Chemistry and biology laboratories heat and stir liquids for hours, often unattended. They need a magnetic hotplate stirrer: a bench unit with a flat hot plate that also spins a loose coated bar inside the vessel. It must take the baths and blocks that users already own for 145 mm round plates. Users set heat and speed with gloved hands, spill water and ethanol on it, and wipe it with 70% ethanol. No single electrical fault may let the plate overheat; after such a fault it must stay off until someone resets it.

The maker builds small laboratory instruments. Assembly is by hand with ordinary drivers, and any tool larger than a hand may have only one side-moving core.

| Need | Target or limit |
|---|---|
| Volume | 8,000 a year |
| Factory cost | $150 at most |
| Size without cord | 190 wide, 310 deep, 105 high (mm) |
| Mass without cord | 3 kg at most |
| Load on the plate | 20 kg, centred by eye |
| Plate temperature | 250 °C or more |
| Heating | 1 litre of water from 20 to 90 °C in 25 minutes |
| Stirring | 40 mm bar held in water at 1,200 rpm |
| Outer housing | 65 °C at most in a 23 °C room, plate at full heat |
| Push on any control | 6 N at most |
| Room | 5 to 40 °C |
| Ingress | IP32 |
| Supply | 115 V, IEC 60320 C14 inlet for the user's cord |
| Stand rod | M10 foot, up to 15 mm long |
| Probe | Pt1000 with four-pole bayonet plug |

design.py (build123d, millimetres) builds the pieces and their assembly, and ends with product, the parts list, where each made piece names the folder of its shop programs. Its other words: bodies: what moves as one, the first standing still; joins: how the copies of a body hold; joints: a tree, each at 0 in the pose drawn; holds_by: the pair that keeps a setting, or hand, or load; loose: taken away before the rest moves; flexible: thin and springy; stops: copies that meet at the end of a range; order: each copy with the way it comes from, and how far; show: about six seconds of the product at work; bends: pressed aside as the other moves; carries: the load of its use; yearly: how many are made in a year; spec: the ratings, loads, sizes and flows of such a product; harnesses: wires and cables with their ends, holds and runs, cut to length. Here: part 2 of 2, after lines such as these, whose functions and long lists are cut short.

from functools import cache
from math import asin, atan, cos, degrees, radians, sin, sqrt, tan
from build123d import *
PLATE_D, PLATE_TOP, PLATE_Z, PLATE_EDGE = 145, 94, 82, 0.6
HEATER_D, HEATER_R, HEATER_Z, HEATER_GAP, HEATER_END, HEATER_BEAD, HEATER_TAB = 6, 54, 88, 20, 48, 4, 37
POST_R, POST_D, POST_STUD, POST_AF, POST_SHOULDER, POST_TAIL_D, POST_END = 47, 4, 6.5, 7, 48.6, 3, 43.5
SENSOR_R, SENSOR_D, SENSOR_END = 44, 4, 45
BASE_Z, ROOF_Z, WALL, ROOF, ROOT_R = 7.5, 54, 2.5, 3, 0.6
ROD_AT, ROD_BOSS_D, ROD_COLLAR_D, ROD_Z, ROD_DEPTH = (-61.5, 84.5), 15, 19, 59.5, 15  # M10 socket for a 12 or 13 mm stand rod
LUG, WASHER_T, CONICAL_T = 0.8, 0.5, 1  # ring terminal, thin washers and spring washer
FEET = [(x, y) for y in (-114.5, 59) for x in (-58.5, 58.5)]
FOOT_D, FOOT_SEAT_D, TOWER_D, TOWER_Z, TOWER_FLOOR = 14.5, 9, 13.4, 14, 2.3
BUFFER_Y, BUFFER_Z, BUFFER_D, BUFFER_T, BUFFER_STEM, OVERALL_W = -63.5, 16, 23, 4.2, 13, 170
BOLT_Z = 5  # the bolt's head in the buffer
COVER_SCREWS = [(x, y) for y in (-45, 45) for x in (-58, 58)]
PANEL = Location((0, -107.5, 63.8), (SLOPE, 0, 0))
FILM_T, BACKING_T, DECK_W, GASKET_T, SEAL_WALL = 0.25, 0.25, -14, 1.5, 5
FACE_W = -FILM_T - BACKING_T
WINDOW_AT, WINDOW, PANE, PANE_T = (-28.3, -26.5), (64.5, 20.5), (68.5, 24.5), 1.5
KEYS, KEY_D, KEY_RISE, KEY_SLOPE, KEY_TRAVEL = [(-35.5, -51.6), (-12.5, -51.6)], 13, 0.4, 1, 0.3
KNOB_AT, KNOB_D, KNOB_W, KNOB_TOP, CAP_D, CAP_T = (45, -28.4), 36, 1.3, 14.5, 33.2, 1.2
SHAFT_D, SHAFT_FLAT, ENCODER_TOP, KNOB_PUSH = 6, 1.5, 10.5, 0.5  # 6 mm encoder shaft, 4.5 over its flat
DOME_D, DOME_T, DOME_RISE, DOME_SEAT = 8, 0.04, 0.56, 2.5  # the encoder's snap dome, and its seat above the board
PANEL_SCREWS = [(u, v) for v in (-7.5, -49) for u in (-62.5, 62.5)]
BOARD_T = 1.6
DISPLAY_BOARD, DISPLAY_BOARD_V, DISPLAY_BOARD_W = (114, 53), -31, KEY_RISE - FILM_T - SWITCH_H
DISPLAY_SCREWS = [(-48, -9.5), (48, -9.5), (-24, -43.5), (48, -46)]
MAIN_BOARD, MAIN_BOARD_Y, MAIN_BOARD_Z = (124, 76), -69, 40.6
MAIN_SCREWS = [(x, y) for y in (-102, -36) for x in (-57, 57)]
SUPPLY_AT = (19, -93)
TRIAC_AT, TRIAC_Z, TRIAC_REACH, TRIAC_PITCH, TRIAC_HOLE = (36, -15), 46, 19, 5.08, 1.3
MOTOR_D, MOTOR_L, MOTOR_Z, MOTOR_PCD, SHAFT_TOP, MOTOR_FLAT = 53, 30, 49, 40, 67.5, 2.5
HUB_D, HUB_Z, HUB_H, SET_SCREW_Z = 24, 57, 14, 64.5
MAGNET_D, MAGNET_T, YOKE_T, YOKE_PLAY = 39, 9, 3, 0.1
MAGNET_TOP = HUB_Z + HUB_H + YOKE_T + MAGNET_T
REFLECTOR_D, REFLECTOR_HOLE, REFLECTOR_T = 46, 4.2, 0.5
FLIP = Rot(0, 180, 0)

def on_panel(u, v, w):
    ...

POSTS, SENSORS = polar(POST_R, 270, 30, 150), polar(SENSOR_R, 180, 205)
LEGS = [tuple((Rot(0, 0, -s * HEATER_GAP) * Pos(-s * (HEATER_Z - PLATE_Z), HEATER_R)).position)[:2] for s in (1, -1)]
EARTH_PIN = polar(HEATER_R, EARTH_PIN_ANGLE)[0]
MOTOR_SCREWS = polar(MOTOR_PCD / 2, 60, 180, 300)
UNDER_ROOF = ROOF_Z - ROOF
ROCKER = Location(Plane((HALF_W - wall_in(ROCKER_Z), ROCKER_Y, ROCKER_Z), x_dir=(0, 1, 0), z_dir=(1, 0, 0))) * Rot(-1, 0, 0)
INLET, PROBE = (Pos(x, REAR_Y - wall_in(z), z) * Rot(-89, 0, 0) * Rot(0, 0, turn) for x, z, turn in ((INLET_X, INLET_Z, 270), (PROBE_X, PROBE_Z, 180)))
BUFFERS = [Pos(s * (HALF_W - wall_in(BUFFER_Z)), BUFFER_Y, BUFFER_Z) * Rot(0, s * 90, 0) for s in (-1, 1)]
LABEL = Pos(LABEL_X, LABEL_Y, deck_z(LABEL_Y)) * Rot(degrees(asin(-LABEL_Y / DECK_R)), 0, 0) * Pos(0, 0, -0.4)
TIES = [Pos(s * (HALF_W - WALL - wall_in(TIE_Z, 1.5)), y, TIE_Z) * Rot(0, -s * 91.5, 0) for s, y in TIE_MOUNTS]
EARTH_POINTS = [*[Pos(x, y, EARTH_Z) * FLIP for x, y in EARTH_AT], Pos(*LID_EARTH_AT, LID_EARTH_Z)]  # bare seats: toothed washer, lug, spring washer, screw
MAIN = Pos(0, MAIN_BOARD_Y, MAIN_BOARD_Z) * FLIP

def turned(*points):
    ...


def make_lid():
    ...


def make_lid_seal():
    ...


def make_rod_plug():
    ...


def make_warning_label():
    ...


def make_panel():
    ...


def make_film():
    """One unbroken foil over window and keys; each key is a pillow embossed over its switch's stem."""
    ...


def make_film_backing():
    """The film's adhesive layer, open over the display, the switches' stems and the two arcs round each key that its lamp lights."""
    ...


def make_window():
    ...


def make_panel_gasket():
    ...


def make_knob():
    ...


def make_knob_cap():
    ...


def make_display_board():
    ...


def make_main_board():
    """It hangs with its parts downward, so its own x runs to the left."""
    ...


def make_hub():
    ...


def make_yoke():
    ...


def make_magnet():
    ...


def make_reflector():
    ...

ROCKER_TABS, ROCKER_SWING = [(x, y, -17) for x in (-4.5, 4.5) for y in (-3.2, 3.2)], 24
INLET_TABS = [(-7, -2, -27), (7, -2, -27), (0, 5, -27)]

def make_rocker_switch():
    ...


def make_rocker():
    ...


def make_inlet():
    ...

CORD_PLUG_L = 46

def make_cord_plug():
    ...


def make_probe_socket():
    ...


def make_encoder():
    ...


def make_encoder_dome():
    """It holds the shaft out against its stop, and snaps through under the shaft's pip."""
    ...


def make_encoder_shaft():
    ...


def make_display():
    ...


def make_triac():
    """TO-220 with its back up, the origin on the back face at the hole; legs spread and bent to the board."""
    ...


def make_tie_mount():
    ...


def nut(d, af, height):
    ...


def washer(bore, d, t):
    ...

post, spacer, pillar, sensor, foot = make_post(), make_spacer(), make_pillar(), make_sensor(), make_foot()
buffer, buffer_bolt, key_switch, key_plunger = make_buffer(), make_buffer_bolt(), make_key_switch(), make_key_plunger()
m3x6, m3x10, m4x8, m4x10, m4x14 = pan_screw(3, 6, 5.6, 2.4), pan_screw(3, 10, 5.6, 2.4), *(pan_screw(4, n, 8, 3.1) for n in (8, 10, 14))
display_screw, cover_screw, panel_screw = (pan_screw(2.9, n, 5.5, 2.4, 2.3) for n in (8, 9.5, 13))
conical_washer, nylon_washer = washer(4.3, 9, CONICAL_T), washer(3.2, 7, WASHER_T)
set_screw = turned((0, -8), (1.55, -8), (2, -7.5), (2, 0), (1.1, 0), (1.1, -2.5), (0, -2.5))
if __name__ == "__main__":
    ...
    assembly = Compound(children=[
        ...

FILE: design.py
        *[Pos(x, y, ROOF_Z) * m4x10 for x, y in MOTOR_SCREWS],  # Motor screw
        Pos(0, 0, HUB_Z) * make_hub(),  # Hub-1
        Pos(MOTOR_FLAT + 8, 0, SET_SCREW_Z) * Rot(0, 90, 0) * set_screw,  # Set screw-1
        Pos(0, 0, HUB_Z + HUB_H) * make_yoke(),  # Yoke-1
        Pos(0, 0, MAGNET_TOP - MAGNET_T) * make_magnet(),  # Magnet-1
        Pos(0, 0, MAGNET_TOP) * make_reflector(),  # Reflector-1
        Pos(0, 0, MAGNET_TOP + REFLECTOR_T) * washer(4.3, 9, WASHER_T),  # Magnet washer-1
        Pos(0, 0, MAGNET_TOP + REFLECTOR_T + WASHER_T) * m4x14,  # Magnet screw-1
        PANEL * make_panel(),  # Panel-1
        PANEL * make_film(),  # Film-1
        PANEL * make_film_backing(),  # Film backing-1
        PANEL * Pos(*WINDOW_AT, FACE_W - PANE_T) * make_window(),  # Window-1
        PANEL * Pos(0, 0, DECK_W) * make_panel_gasket(),  # Panel gasket-1
        *[PANEL * Pos(u, v, DECK_W - ROOF) * FLIP * panel_screw for u, v in PANEL_SCREWS],  # Panel screw
        PANEL * Pos(*KNOB_AT) * make_knob(),  # Knob-1
        PANEL * Pos(*KNOB_AT, KNOB_TOP - CAP_T) * make_knob_cap(),  # Knob cap-1
        PANEL * Pos(0, DISPLAY_BOARD_V, DISPLAY_BOARD_W - BOARD_T) * make_display_board(),  # Display board-1
        PANEL * Pos(*WINDOW_AT, DISPLAY_BOARD_W) * make_display(),  # Display-1
        PANEL * Pos(*KNOB_AT) * make_encoder(),  # Encoder-1
        PANEL * Pos(*KNOB_AT) * make_encoder_shaft(),  # Encoder shaft-1
        PANEL * Pos(*KNOB_AT, DISPLAY_BOARD_W + DOME_SEAT) * make_encoder_dome(),  # Encoder dome-1
        *[PANEL * Pos(u, v, DISPLAY_BOARD_W) * key_switch for u, v in KEYS],  # Key switch
        *[PANEL * Pos(u, v, DISPLAY_BOARD_W) * key_plunger for u, v in KEYS],  # Key plunger
        *[PANEL * Pos(u, v, DISPLAY_BOARD_W - BOARD_T) * FLIP * display_screw for u, v in DISPLAY_SCREWS],  # Display screw
        *[Pos(x, y, UNDER_ROOF) * FLIP * nylon_washer for x, y in COVER_SCREWS],  # Sealing washer
        *[Pos(x, y, UNDER_ROOF - WASHER_T) * FLIP * cover_screw for x, y in COVER_SCREWS],  # Cover screw
        LABEL * make_warning_label(),  # Warning label-1
        *[at * buffer for at in BUFFERS],  # Side buffer
        *[at * Pos(0, 0, BOLT_Z) * buffer_bolt for at in BUFFERS],  # Buffer bolt
        Pos(*ROD_AT, ROD_Z) * make_rod_plug(),  # Rod plug-1
        MAIN * make_main_board(),  # Main board-1
        Pos(*TRIAC_AT, TRIAC_Z) * make_triac(),  # Triac-1
        *[Pos(x, y, MAIN_BOARD_Z - BOARD_T) * FLIP * m3x6 for x, y in MAIN_SCREWS],  # Board screw
        Pos(*TRIAC_AT, TRIAC_Z - 1.3) * FLIP * m3x6,  # Triac screw-1
        ROCKER * make_rocker_switch(),  # Mains switch-1
        ROCKER * Rot(0, -ROCKER_SWING / 2, 0) * make_rocker(),  # Rocker-1
        INLET * make_inlet(),  # Inlet-1
        INLET * make_cord_plug(),  # Cord plug-1
        PROBE * make_probe_socket(),  # Probe socket-1
        PROBE * Pos(0, 0, -4.8) * nut(12, 15, 2),  # Probe nut-1
        *[at * make_tie_mount() for at in TIES],  # Tie mount
        Location() * make_lid(),  # Lid-1
        Location() * make_lid_seal(),  # Lid seal-1
        Pos(*SUPPLY_AT, BASE_Z + WALL) * FLIP * turned((0, -5.5), (4.2, -5.5), (5, 0), (0, 0)),  # Supply pad-1
        *[Pos(x, y, TOWER_Z - TOWER_FLOOR) * FLIP * m3x10 for x, y in FEET],  # Lid screw
        *[Pos(x, y) * foot for x, y in FEET],  # Foot
    ])


ROTOR = ["Motor shaft-1", "Hub-1", "Set screw-1", "Yoke-1", "Magnet-1", "Reflector-1", "Magnet washer-1", "Magnet screw-1"]
EARTH_STACK = ["Toothed washer", "Earth washer", "Earth screw"]
MOTOR = "brushless motor 24 V 15 W with Hall sensors, 53 x 30, 6 mm shaft"
ENCODER = "rotary encoder 11 mm, 24 detents of 18 N mm, with push switch 4.5 N, 6 mm flatted shaft"
KEY_SWITCH = "tactile switch 6 x 6 x 10, 1.6 N"
MAINS_SWITCH = "two-pole rocker switch 250 V 10 A, 5 N, snap-in 19 x 13 for walls to 3.2"
LOCKED = " with thread locker"
CORD_OUT, ROD_PLUG_OUT = 18, 10
STAINLESS, BLACK, SLATE, WHITE = "stainless steel", "black plastic", "#303a3d", "#f5f5f2"


def copies(name, count):
    return [f"{name}-{k + 1}" for k in range(count)]


def made(name, material, finish, **more):
    return {name: {"folder": name.lower().replace(" ", "_"), "material": material, "finish": finish, **more}}


def thread(male, d, pitch, start, end):
    return [{"male": male, "d": d, "pitch": pitch, "from": start, "to": end}]


def put(names, way, travel):
    return {"put": names if isinstance(names, list) else [names], "from": tuple(way), "travel": travel}


ABOVE, BELOW, FRONT, BEHIND = (0, 0, 1), (0, 0, -1), PANEL.z_axis.direction, -PANEL.z_axis.direction


def tabs(copy, place, **pins):
    """Push-on terminals on the 4.8 tabs of a switch or inlet."""
    pins = {name: (place * Pos(at) * Pos(0, 0, 2)).position for name, at in pins.items()}
    return {"on": copy, "by": "spade 4.8", "at": sum(pins.values(), Vector()) / len(pins), "out": -place.z_axis.direction, "pins": pins}


def socket(ref, board_copy="Main board-1"):
    return {"board": board_copy, "ref": ref}


def ring(copy, k, out):
    return {"on": copy, "by": "ring M4", "at": (EARTH_POINTS[k] * Pos(0, 0, WASHER_T)).position, "out": out, "row": EARTH_POINTS[k].z_axis.direction}


def heater_tab(at):
    return {"on": "Heater-1", "by": "spade 4.8", "at": [*at, HEATER_TAB + 2], "out": BELOW}


def tie(k):
    return {"tie": f"Tie mount-{k}", "at": (TIES[k - 1] * Pos(0, 0, 6.2)).position, "along": [0, 1, 0]}


LIVE, NEUTRAL, EARTH, HOT = "AWG18 brown", "AWG18 blue", "AWG18 PTFE green-yellow", "AWG18 PTFE white"
INSIDE = "Earth screw-1"  # wired upside down with the lid off; the earth lugs go on before their screws
HARNESSES = [
    {"name": "Mains loom", "after": INSIDE,
     "ends": {"inlet": tabs("Inlet-1", INLET, L=INLET_TABS[0], N=INLET_TABS[1]), "switch": tabs("Mains switch-1", ROCKER, L=ROCKER_TABS[0], N=ROCKER_TABS[1]),
              "board": socket("J2"), "h1": heater_tab(LEGS[0]), "h2": heater_tab(LEGS[1])},
     "holds": {"t1": tie(1), "t2": tie(2), "y": {"at": [24, 40, 16], "along": [-1, 0.3, 0]}},
     "runs": [["inlet", 51, "t1", 65, "t2", 125, [57, -66, 20], [49.5, -80, 20], [49.5, -104, 22], [38, -112, 24], [25, -122, 22], "switch"],
              ["t2", 46, [58, -60, 16], [47, -60, 14], "board"], ["t1", 53, [54, 30, 16], "y"], ["y", 23, "h1"], ["y", 50, [-5, 48, 15], "h2"]],
     "wires": [["L_IN", "inlet.L", "switch.L", LIVE, 5.5], ["N_IN", "inlet.N", "switch.N", NEUTRAL, 5.5],
               ["HEATER", "board.1", "h1.1", HOT, 5.2], ["N", "board.3", "h2.1", HOT, 5.2]]},
    {"name": "Switch lead", "after": INSIDE,
     "ends": {"switch": tabs("Mains switch-1", ROCKER, L=ROCKER_TABS[2], N=ROCKER_TABS[3]), "board": socket("J1")},
     "runs": [["switch", 63, [33, -119, 18], [44, -110, 15], [50, -100, 15], [51.5, -90, 16], "board"]],
     "wires": [["L", "switch.L", "board.1", LIVE, 5.5], ["N", "switch.N", "board.4", NEUTRAL, 5.5]]},
    {"name": "Earth", "after": INSIDE,
     "ends": {"inlet": tabs("Inlet-1", INLET, PE=INLET_TABS[2]),
              "housing": ring("Earth screw-1", 0, [1, -0.4, 0]), "plate": heater_tab(EARTH_PIN)},
     "runs": [["inlet", 56, [36, 45, 30], [26, 54, 32], "housing"], ["housing", 119, [28, 56, 38], [38, 20, 28], [42, 0, 17], [47, -12, 15], "plate"]],
     "wires": [["PE", "inlet.PE", "housing.1", EARTH], ["PE", "housing.1", "plate.1", EARTH]]},
    {"name": "Lid earth", "after": INSIDE,
     "ends": {"housing": ring("Earth screw-2", 1, [-1, -0.4, 0]), "lid": ring("Earth screw-3", 2, [0.3, 1, 0])},
     "runs": [["housing", 200, [-34, 50, 38], [-36, 22, 38], [-48, 14, 32], [-52, 30, 17], [-46, 62, 15], [-34, 62, 15], "lid"]],  # long enough to lay the lid on the bench
     "wires": [["PE", "housing.1", "lid.1", EARTH]]},
    {"name": "Motor leads", "after": INSIDE,
     "ends": {"motor": {"on": "Motor-1", "by": "lead", "at": [-12, -10, MOTOR_Z - MOTOR_L + 3], "out": BELOW, "row": [-1, 0, 0], "pitch": 1.5}, "board": socket("J3")},
     "runs": [["motor", 41, [-12, -24, 14], "board"]],
     "wires": [[net, f"motor.{k}", f"board.{k}", wire, amps] for k, (net, wire, amps) in enumerate([
         ("PH1", "AWG24 brown", 0.7), ("PH2", "AWG24 orange", 0.7), ("PH3", "AWG24 yellow", 0.7), ("+5V", "AWG26 red", 0.03), ("GND", "AWG26 black", 0.03),
         ("HALL1", "AWG26 green", 0.01), ("HALL2", "AWG26 blue", 0.01), ("HALL3", "AWG26 white", 0.01)], 1)]},
    *[{"name": f"Sensor lead {k}", "after": INSIDE,  # each plug passes the shields and its grommet; either sensor serves in either socket
       "ends": {"sensor": {"on": f"Plate sensor-{k}", "by": "lead", "at": [*at, SENSOR_END], "out": BELOW, "row": [1, 0, 0], "pitch": 1.2}, "board": socket(ref)},
       "runs": [["sensor", length, "board"]],
       "wires": [[f"PT{k}", "sensor.1", "board.1", "AWG26 PTFE red", 0.001], ["GND", "sensor.2", "board.2", "AWG26 PTFE white", 0.001]]}
      for k, at, ref, length in zip((1, 2), SENSORS, ("J5", "J8"), (65, 50))],
    {"name": "Probe lead", "after": INSIDE,
     "ends": {"probe": {"on": "Probe socket-1", "by": "solder", "at": (PROBE * Pos(0, 0, -13)).position, "out": -PROBE.z_axis.direction, "row": [1, 0, 0], "pitch": 2.4},
              "board": socket("J6")},
     "holds": {"t3": tie(3)},
     "runs": [["probe", 80, [-45, 45, 24], "t3", 75, [-52, -10, 16], [-34, -24, 16], "board"]],
     "wires": [[net, f"probe.{k}", f"board.{k}", f"AWG26 {colour}", 0.001] for k, (net, colour) in enumerate(
         [("PROBE_FEED", "red"), ("PROBE", "orange"), ("PROBE_RETURN", "grey"), ("GND", "white")], 1)]},
    {"name": "Display lead", "after": INSIDE,
     "ends": {"main": socket("J4"), "display": socket("J1", "Display board-1")},
     "runs": [["main", 85, [-30, -110, 19], [2, -126, 17], "display"]],
     "wires": [[net, f"main.{k}", f"display.{k}", f"AWG26 {colour}", 0.06] for k, (net, colour) in enumerate(
         [("+5V", "red"), ("GND", "black"), ("SDA", "yellow"), ("SCL", "green"), ("INT", "blue")], 1)]},
    {"name": "Mains cord",
     "ends": {"plug": {"on": "Inlet-1", "drawn": "Cord plug-1", "by": "C13", "at": (INLET * Pos(0, 0, CORD_PLUG_L)).position, "out": INLET.z_axis.direction},
              "wall": {"by": "open", "at": [140, 232, 4.2], "out": [-1, -0.35, 0], "body": "cord"}},  # it goes on to the wall plug
     "runs": [["plug", 150, [66, 178, 14], [98, 211, 6], "wall"]],
     "cables": [{"kind": "3x1.3 mains cable", "d": 8, "from": "plug", "to": "wall",
                 "cores": [["L_IN", "1", "1", "brown", 5.5], ["N_IN", "2", "2", "blue", 5.5], ["PE", "3", "3", "green-yellow"]]}]},
]


def act(name, joint, start, end, grip, at, by, curve, source):
    return {"act": name, "joint": joint, "from": start, "to": end, "grip": grip, "at": at, "hold": "Housing-1", "by": by, "curve": curve, "source": source}


def key_press(k):
    """The finger presses the stem through the film's pillow."""
    return act("key press", f"plunger {k}", 0, KEY_TRAVEL, f"Key plunger-{k}", on_panel(*KEYS[k - 1], KEY_RISE - FILM_T), ["snap dome of the bought switch", "the film's embossed pillow"],
               [[0, 0.3], [0.18, 2.6], [0.26, 2.2], [KEY_TRAVEL, 3.5]], "worked")


ACTS = [
    act("pull rod plug", "rod plug", 0, ROD_PLUG_OUT, "Rod plug-1", [*ROD_AT, ROD_Z + 1.6], [["Rod plug-1", "Housing-1"]],
        [[0, 0], [0.3, 8], [1.2, 8], [2, 5.3], [3.2, 5.3], [4, 2.7], [5.2, 2.7], [6, 0], [ROD_PLUG_OUT, 0]], "worked"),
    {"act": "screw in stand rod", "mate": "rod 12", "hold": "Housing-1", "by": ["thread friction"], "curve": [[0, 10], [3300, 20], [3360, 1200]], "source": "worked"},
    {"act": "lock probe plug", "mate": "four-pole bayonet plug", "hold": "Housing-1", "by": ["spring of the bought plug"],
     "curve": [[0, 10], [75, 90], [85, 20], [90, 60]], "source": "usual for a bayonet"},
    act("plug in mains cord", "cord", CORD_OUT, 0, "Cord plug-1", (INLET * Pos(0, 0, 17)).position, ["contact springs of the bought connector"],
        [[CORD_OUT, 0], [15, 1], [14, 12], [12, 10], [11, 35], [9, 26], [0, 28]], "usual for IEC 60320"),
    {"act": "lift", "mate": "beaker", "hold": "Housing-1", "by": ["weight"], "curve": [[0, 0], [1, 13], [50, 13]], "source": "worked"},
    act("switch on", "mains", 0, ROCKER_SWING, "Rocker-1", (ROCKER * Rot(0, -ROCKER_SWING / 2, 0) * Pos(6, 0, 3.5)).position, ["over-centre spring of the bought switch"],
        [[0, 3], [7, 5], [13, 0], [22, -2], [ROCKER_SWING, 3]], "switch rating"),
    key_press(1),
    act("knob detent", "knob.turn", 0, 30, "Knob-1", on_panel(*KNOB_AT, KNOB_TOP / 2), ["detent spring of the bought encoder", "grease"],
        [[a + step, torque] for a in (0, 15) for step, torque in ((0, 4), (4, 18), (7.5, 4), (11, -8))] + [[30, 4]], "encoder rating"),
    act("key press", "knob.slide", 0, KNOB_PUSH, "Knob cap-1", on_panel(*KNOB_AT, KNOB_TOP), ["Encoder dome-1", "push switch of the bought encoder"],
        [[0, 2.9], [0.15, 3.9], [0.3, 4.5], [0.4, 4.1], [0.49, 2.9], [KNOB_PUSH, 5]], "worked"),
    key_press(2),
]

product = {
    "name": "Magnetic hotplate stirrer, 145 mm plate",
    "yearly": 8000,
    "pieces": {
        **made("Housing", "aluminium A380", WHITE + " paint"),
        **made("Lid", "aluminium A380", WHITE + " paint"),
        **made("Cover", "PBT-GF30 V0", WHITE + " plastic"),
        **made("Plate", "aluminium A356", "#333336 ceramic"),
        **made("Upper shield", "stainless steel 304", "chrome"),  # mirror polished, not plated
        **made("Lower shield", "stainless steel 304", STAINLESS),
        **made("Post", "stainless steel 304", STAINLESS, threads=thread(True, POST_TAIL_D, 0.5, [0, 0, POST_END], [0, 0, POST_SHOULDER - 0.5]) + thread(True, POST_D, 0.7, [0, 0, PLATE_Z + POST_STUD], [0, 0, PLATE_Z + 0.7])),
        **made("Spacer", "ceramic steatite", "#d8d2c4 ceramic"),
        **made("Pillar", "ceramic steatite", "#d8d2c4 ceramic"),
        **made("Yoke", "steel DC01", "zinc steel"),
        **made("Reflector", "stainless steel 304", STAINLESS),
        **made("Hub", "aluminium 6061-T6", "aluminium"),
        **made("Magnet", "ceramic ferrite magnet", "#303030 ceramic"),
        **made("Panel", "PC-ABS V0", WHITE + " plastic"),
        **made("Film", "PET", SLATE + " clear", flexible=True),
        **made("Film backing", "PET", SLATE + " plastic"),
        **made("Window", "PC", "#1c1b22 clear"),
        **made("Panel gasket", "foam", "black rubber"),
        **made("Knob", "ABS", BLACK),
        **made("Knob cap", "ABS", "#ececec plastic"),
        **made("Warning label", "PET", "#f2d21b plastic"),
        **made("Side buffer", "rubber EPDM", "#33363c rubber"),
        **made("Rod plug", "TPE", BLACK),
        **made("Foot", "rubber EPDM", "black rubber"),
        **made("Main board", "FR4", "green plastic"),
        **made("Display board", "FR4", "green plastic"),
        "Heater": {"bought": "tubular heater 115 V 600 W, 6 mm sheath, ceramic end beads and earth pin, for casting in", "material": "stainless steel 304", "finish": STAINLESS, "grams": 60},
        "Plate sensor": {"bought": "Pt1000 screw-in temperature sensor M4, 400 C, with leads", "material": "stainless steel 304", "finish": STAINLESS, "grams": 5,
                         "threads": thread(True, 4, 0.7, [0, 0, PLATE_Z], [0, 0, PLATE_Z + POST_STUD])},
        "Lid seal": {"bought": "silicone O-ring 230 x 2.5, stretched round the lid", "material": "silicone", "finish": "black rubber"},
        "Toothed washer": {"bought": "toothed lock washer DIN 6797 A M4", "material": "steel C45", "finish": "zinc steel"},
        "Earth washer": {"bought": "conical spring washer DIN 6796 M4", "material": "spring steel", "finish": "zinc steel"},
        "Post washer": {"bought": "large washer ISO 7093 M3", "material": "stainless steel 304", "finish": STAINLESS},
        "Post seal": {"bought": "silicone sealing washer 3.8 x 10 x 3", "material": "silicone", "finish": "#b5452f rubber"},
        "Heater grommet": {"bought": "silicone grommet 6 x 12 x 3", "material": "silicone", "finish": "#b5452f rubber"},
        "Sensor grommet": {"bought": "silicone grommet 4 x 10 x 3", "material": "silicone", "finish": "#b5452f rubber"},
        "Motor": {"bought": MOTOR, "finish": "zinc steel", "grams": 290, "threads": [thread(False, 4, 0.7, [x, y, 0], [x, y, -7])[0] for x, y in MOTOR_SCREWS]},
        "Motor shaft": {"bought": MOTOR, "material": "steel C45", "finish": "steel", "grams": 10},
        "Display": {"bought": "backlit LCD module 67 x 23, I2C, 5 V 0.2 W", "finish": "#23222a plastic", "grams": 16},
        "Encoder": {"bought": ENCODER, "finish": "zinc steel", "grams": 3},
        "Encoder shaft": {"bought": ENCODER, "finish": "aluminium", "grams": 2},
        "Encoder dome": {"bought": ENCODER, "material": "stainless spring steel 301", "finish": STAINLESS, "flexible": True},
        "Key switch": {"bought": KEY_SWITCH, "finish": BLACK, "grams": 0.2},
        "Key plunger": {"bought": KEY_SWITCH, "finish": BLACK, "grams": 0.05},
        "Triac": {"bought": "triac BTA16-600B, insulated TO-220", "finish": BLACK, "grams": 2},
        "Mains switch": {"bought": MAINS_SWITCH, "material": "PA6", "finish": BLACK, "grams": 4},
        "Rocker": {"bought": MAINS_SWITCH, "material": "PA6", "finish": BLACK, "grams": 1},
        "Inlet": {"bought": "fused mains inlet IEC 60320 C14, 250 V 10 A, with drawer and 5 x 20 fuse F8A, snap-in for walls to 3.2", "material": "PA6", "finish": BLACK, "grams": 18},
        "Cord plug": {"bought": "mains cord's moulded connector IEC 60320 C13, 10 A", "material": "PVC", "finish": BLACK, "grams": 30},
        "Probe socket": {"bought": "four-pole bayonet panel socket M12 x 1, with a flat", "finish": BLACK, "grams": 6, "threads": thread(True, 12, 1, [0, 0, 0], [0, 0, -9])},
        "Tie mount": {"bought": "self-adhesive cable tie mount 12.5 x 12.5", "material": "PA6", "finish": "white plastic"},
        "Probe nut": {"bought": "panel nut M12 x 1, 15 across flats", "material": "brass C360", "finish": "nickel", "threads": thread(False, 12, 1, [0, 0, 0], [0, 0, 2])},
        **{name: {"bought": size} for name, size in {
            "Magnet washer": "DIN137 M4", "Sealing washer": "NYLON M3", "Post nut": "ISO4032 M3" + LOCKED, "Supply pad": "FOOT 10x5.5", "Earth screw": "ISO7045 M4x8", "Motor screw": "ISO7045 M4x10" + LOCKED,
            "Set screw": "ISO4026 M4x8" + LOCKED, "Magnet screw": "ISO7045 M4x14" + LOCKED, "Panel screw": "TAPPING 2.9x13", "Display screw": "TAPPING 2.9x8",
            "Cover screw": "TAPPING 2.9x9.5", "Buffer bolt": "ISO4017 M4x10", "Board screw": "ISO7045 M3x6" + LOCKED, "Triac screw": "ISO7045 M3x6" + LOCKED,
            "Lid screw": "ISO7045 M3x10"}.items()},
    },
    "bodies": {
        "frame": ["Housing-1"], "rotor": ROTOR, "knob": ["Knob-1", "Knob cap-1", "Encoder shaft-1"], "plunger 1": ["Key plunger-1"],
        "plunger 2": ["Key plunger-2"], "rocker": ["Rocker-1"], "cord": ["Cord plug-1"], "rod plug": ["Rod plug-1"],
    },
    "joins": [
        ["Plate-1", "Heater-1", "overmould"],  # the plate is cast round the heater
        *[["Film backing-1", name, "glue"] for name in ("Film-1", "Panel-1", "Window-1")], ["Knob cap-1", "Knob-1", "glue"],
        ["Knob-1", "Encoder shaft-1", "press"], ["Warning label-1", "Cover-1", "glue"], ["Triac-1", "Main board-1", "solder"],
        ["Mains switch-1", "Housing-1", "snap"], ["Inlet-1", "Housing-1", "snap"],
        *[[name, "Display board-1", "solder"] for name in ("Display-1", "Encoder-1", *copies("Key switch", 2))],
        *[[name, "Housing-1", "snap"] for name in copies("Heater grommet", 2) + copies("Sensor grommet", 3)],
        *[[f"Side buffer-{k}", f"Buffer bolt-{k}", "overmould"] for k in (1, 2)],
        *[[name, "Housing-1", "glue"] for name in copies("Tie mount", 3)],
        ["Supply pad-1", "Lid-1", "glue"],  # bears the supply module, which hangs under the main board
        *[[name, "Lid-1", "press"] for name in copies("Foot", 4)],
    ],
    "joints": [
        {"name": "stir", "type": "hinge", "on": "frame", "moves": "rotor", "at": [0, 0, MOTOR_Z], "axis": ABOVE},
        {"name": "knob", "type": "turn-slide", "on": "frame", "moves": "knob", "at": on_panel(*KNOB_AT, 0), "axis": BEHIND, "range": {"slide": [0, KNOB_PUSH]},
         "holds_by": ["Encoder-1", "Encoder shaft-1"]},
        *[{"name": f"plunger {k}", "type": "slide", "on": "frame", "moves": f"plunger {k}", "at": on_panel(*at, 0), "axis": BEHIND, "range": [0, KEY_TRAVEL],
           "holds_by": [f"Key switch-{k}", f"Key plunger-{k}"]} for k, at in enumerate(KEYS, 1)],
        {"name": "mains", "type": "hinge", "on": "frame", "moves": "rocker", "at": ROCKER.position, "axis": ROCKER.y_axis.direction, "range": [0, ROCKER_SWING],
         "holds_by": ["Mains switch-1", "Rocker-1"]},
        {"name": "cord", "type": "slide", "on": "frame", "moves": "cord", "at": INLET.position, "axis": INLET.z_axis.direction, "range": [0, CORD_OUT], "loose": True},
        {"name": "rod plug", "type": "slide", "on": "frame", "moves": "rod plug", "at": [*ROD_AT, ROD_Z], "axis": ABOVE, "range": [0, ROD_PLUG_OUT], "loose": True,
         "holds_by": ["Rod plug-1", "Housing-1"]},
    ],
    "stops": [
        *[{"joint": f"plunger {k}", "at": at, "between": [f"Key plunger-{k}", f"Key switch-{k}"]} for k in (1, 2) for at in (0, KEY_TRAVEL)],
        *[{"joint": "mains", "at": at, "between": ["Rocker-1", "Mains switch-1"]} for at in (0, ROCKER_SWING)],
        *[{"joint": "knob.slide", "at": at, "between": ["Encoder shaft-1", "Encoder-1"]} for at in (0, KNOB_PUSH)],
    ],
    "bends": [["Encoder dome-1", "Encoder shaft-1"]],
    "order": [
        {"put": ["Housing-1"]},
        put(copies("Heater grommet", 2) + copies("Sensor grommet", 3), ABOVE, 20),
        put(["Motor-1", "Motor shaft-1"], BELOW, 70), put(copies("Motor screw", 3), ABOVE, 30),
        put("Hub-1", ABOVE, 25), put("Set screw-1", (1, 0, 0), 12), put("Yoke-1", ABOVE, 15), put("Magnet-1", ABOVE, 15),
        put("Reflector-1", ABOVE, 10), put("Magnet washer-1", ABOVE, 10), put("Magnet screw-1", ABOVE, 20),
        {"group": "display", "steps": [
            {"put": ["Display board-1"]}, put("Display-1", FRONT, 15), put(["Encoder-1", "Encoder shaft-1", "Encoder dome-1"], FRONT, 15),
            *[put([f"Key switch-{k}", f"Key plunger-{k}"], FRONT, 15) for k in (1, 2)]]},
        {"group": "panel", "steps": [
            {"put": ["Panel-1"]}, put("Window-1", FRONT, 10), put("Film backing-1", FRONT, 10), put("Film-1", FRONT, 10), put("@display", BEHIND, 30),
            put(copies("Display screw", 4), BEHIND, 20), put("Knob-1", FRONT, 15), put("Knob cap-1", FRONT, 10)]},
        put("Panel gasket-1", FRONT, 20), put("@panel", FRONT, 30), put(copies("Panel screw", 4), BEHIND, 60),
        put("Cover-1", ABOVE, 80), put(copies("Sealing washer", 4), BELOW, 60), put(copies("Cover screw", 4), BELOW, 60), put("Warning label-1", ABOVE, 10),
        *[step for k, s in ((1, -1), (2, 1)) for step in (
            {"group": f"buffer {k}", "steps": [{"put": [f"Buffer bolt-{k}"]}, put(f"Side buffer-{k}", (s, 0, 0), 20)]}, put(f"@buffer {k}", (s, 0, 0), 25))],  # moulded on their bolts
        {"group": "plate", "steps": [  # built with the plate face down; the housing then goes over it, open side up, and stays so
            {"put": ["Heater-1"]}, put("Plate-1", ABOVE, 20), put(copies("Post", 3), BELOW, 20), put(copies("Plate sensor", 2), BELOW, 20),  # plate and heater come as one casting
            put("Upper shield-1", BELOW, 50), put(copies("Spacer", 3), BELOW, 40), put("Lower shield-1", BELOW, 50), put(copies("Pillar", 3), BELOW, 40)]},
        put("@plate", ABOVE, 60), put(copies("Post seal", 3), BELOW, 50), put(copies("Post washer", 3), BELOW, 50), put(copies("Post nut", 3), BELOW, 50),
        put(["Mains switch-1", "Rocker-1"], ROCKER.z_axis.direction, 35), put("Inlet-1", INLET.z_axis.direction, 35),
        put("Probe socket-1", PROBE.z_axis.direction, 20), put("Probe nut-1", -PROBE.z_axis.direction, 14),
        put(copies("Tie mount", 2), (-1, 0, 0), 8), put("Tie mount-3", (1, 0, 0), 8),
        {"group": "main", "steps": [{"put": ["Main board-1"]}, put("Triac-1", ABOVE, 10)]},

        put("@main", BELOW, 50), put(copies("Board screw", 4) + ["Triac screw-1"], BELOW, 50),
        *[put(copies(name, 2), BELOW, 50) for name in EARTH_STACK],
        {"group": "lid", "steps": [{"put": ["Lid-1"]}, put("Lid seal-1", ABOVE, 10), put("Supply pad-1", ABOVE, 10), *[put(f"{name}-3", ABOVE, 10) for name in EARTH_STACK]]},
        put("@lid", BELOW, 15), put(copies("Lid screw", 4), BELOW, 20), put(copies("Foot", 4), BELOW, 10),
        put("Rod plug-1", ABOVE, 15), put("Cord plug-1", INLET.z_axis.direction, 25),
    ],
    "show": [
        {"move": {"mains": ROCKER_SWING}, "seconds": 0.5}, {"light": True, "seconds": 0.4},
        {"move": {"plunger 1": KEY_TRAVEL}, "seconds": 0.3}, {"move": {"plunger 1": 0}, "seconds": 0.2},
        {"move": {"knob.turn": 180, "stir": 720}, "seconds": 1.5},
        {"move": {"plunger 2": KEY_TRAVEL, "stir": 1080}, "seconds": 0.3}, {"move": {"plunger 2": 0, "stir": 1320}, "seconds": 0.2},
        {"move": {"knob.slide": KNOB_PUSH, "stir": 1560}, "seconds": 0.2}, {"move": {"knob.slide": 0, "stir": 1800}, "seconds": 0.2},
        {"move": {"knob.turn": 360, "stir": 4320}, "seconds": 2.2, "steady": True},
    ],
    "harnesses": HARNESSES,
    "carries": [{"on": ["Plate-1"], "newtons": 245}],
    "spec": {
        "size": [OVERALL_W, None, PLATE_TOP], "volts": 115, "watts": 625, "rpm": 1400, "ip": 32,
        "grams": 2600,
        "hot": {"Heater-1": 350, "Plate-1": 300},  # only the cast-in turn is heated; the cold ends are under 200 C at the roof
        "mates": [["Housing-1", "M10"]], "meets": ["water", "ethanol"], "range_c": [5, 40], "loads": [{"on": "Plate-1", "newtons": 245, "way": BELOW}], "acts": ACTS,
    },
}
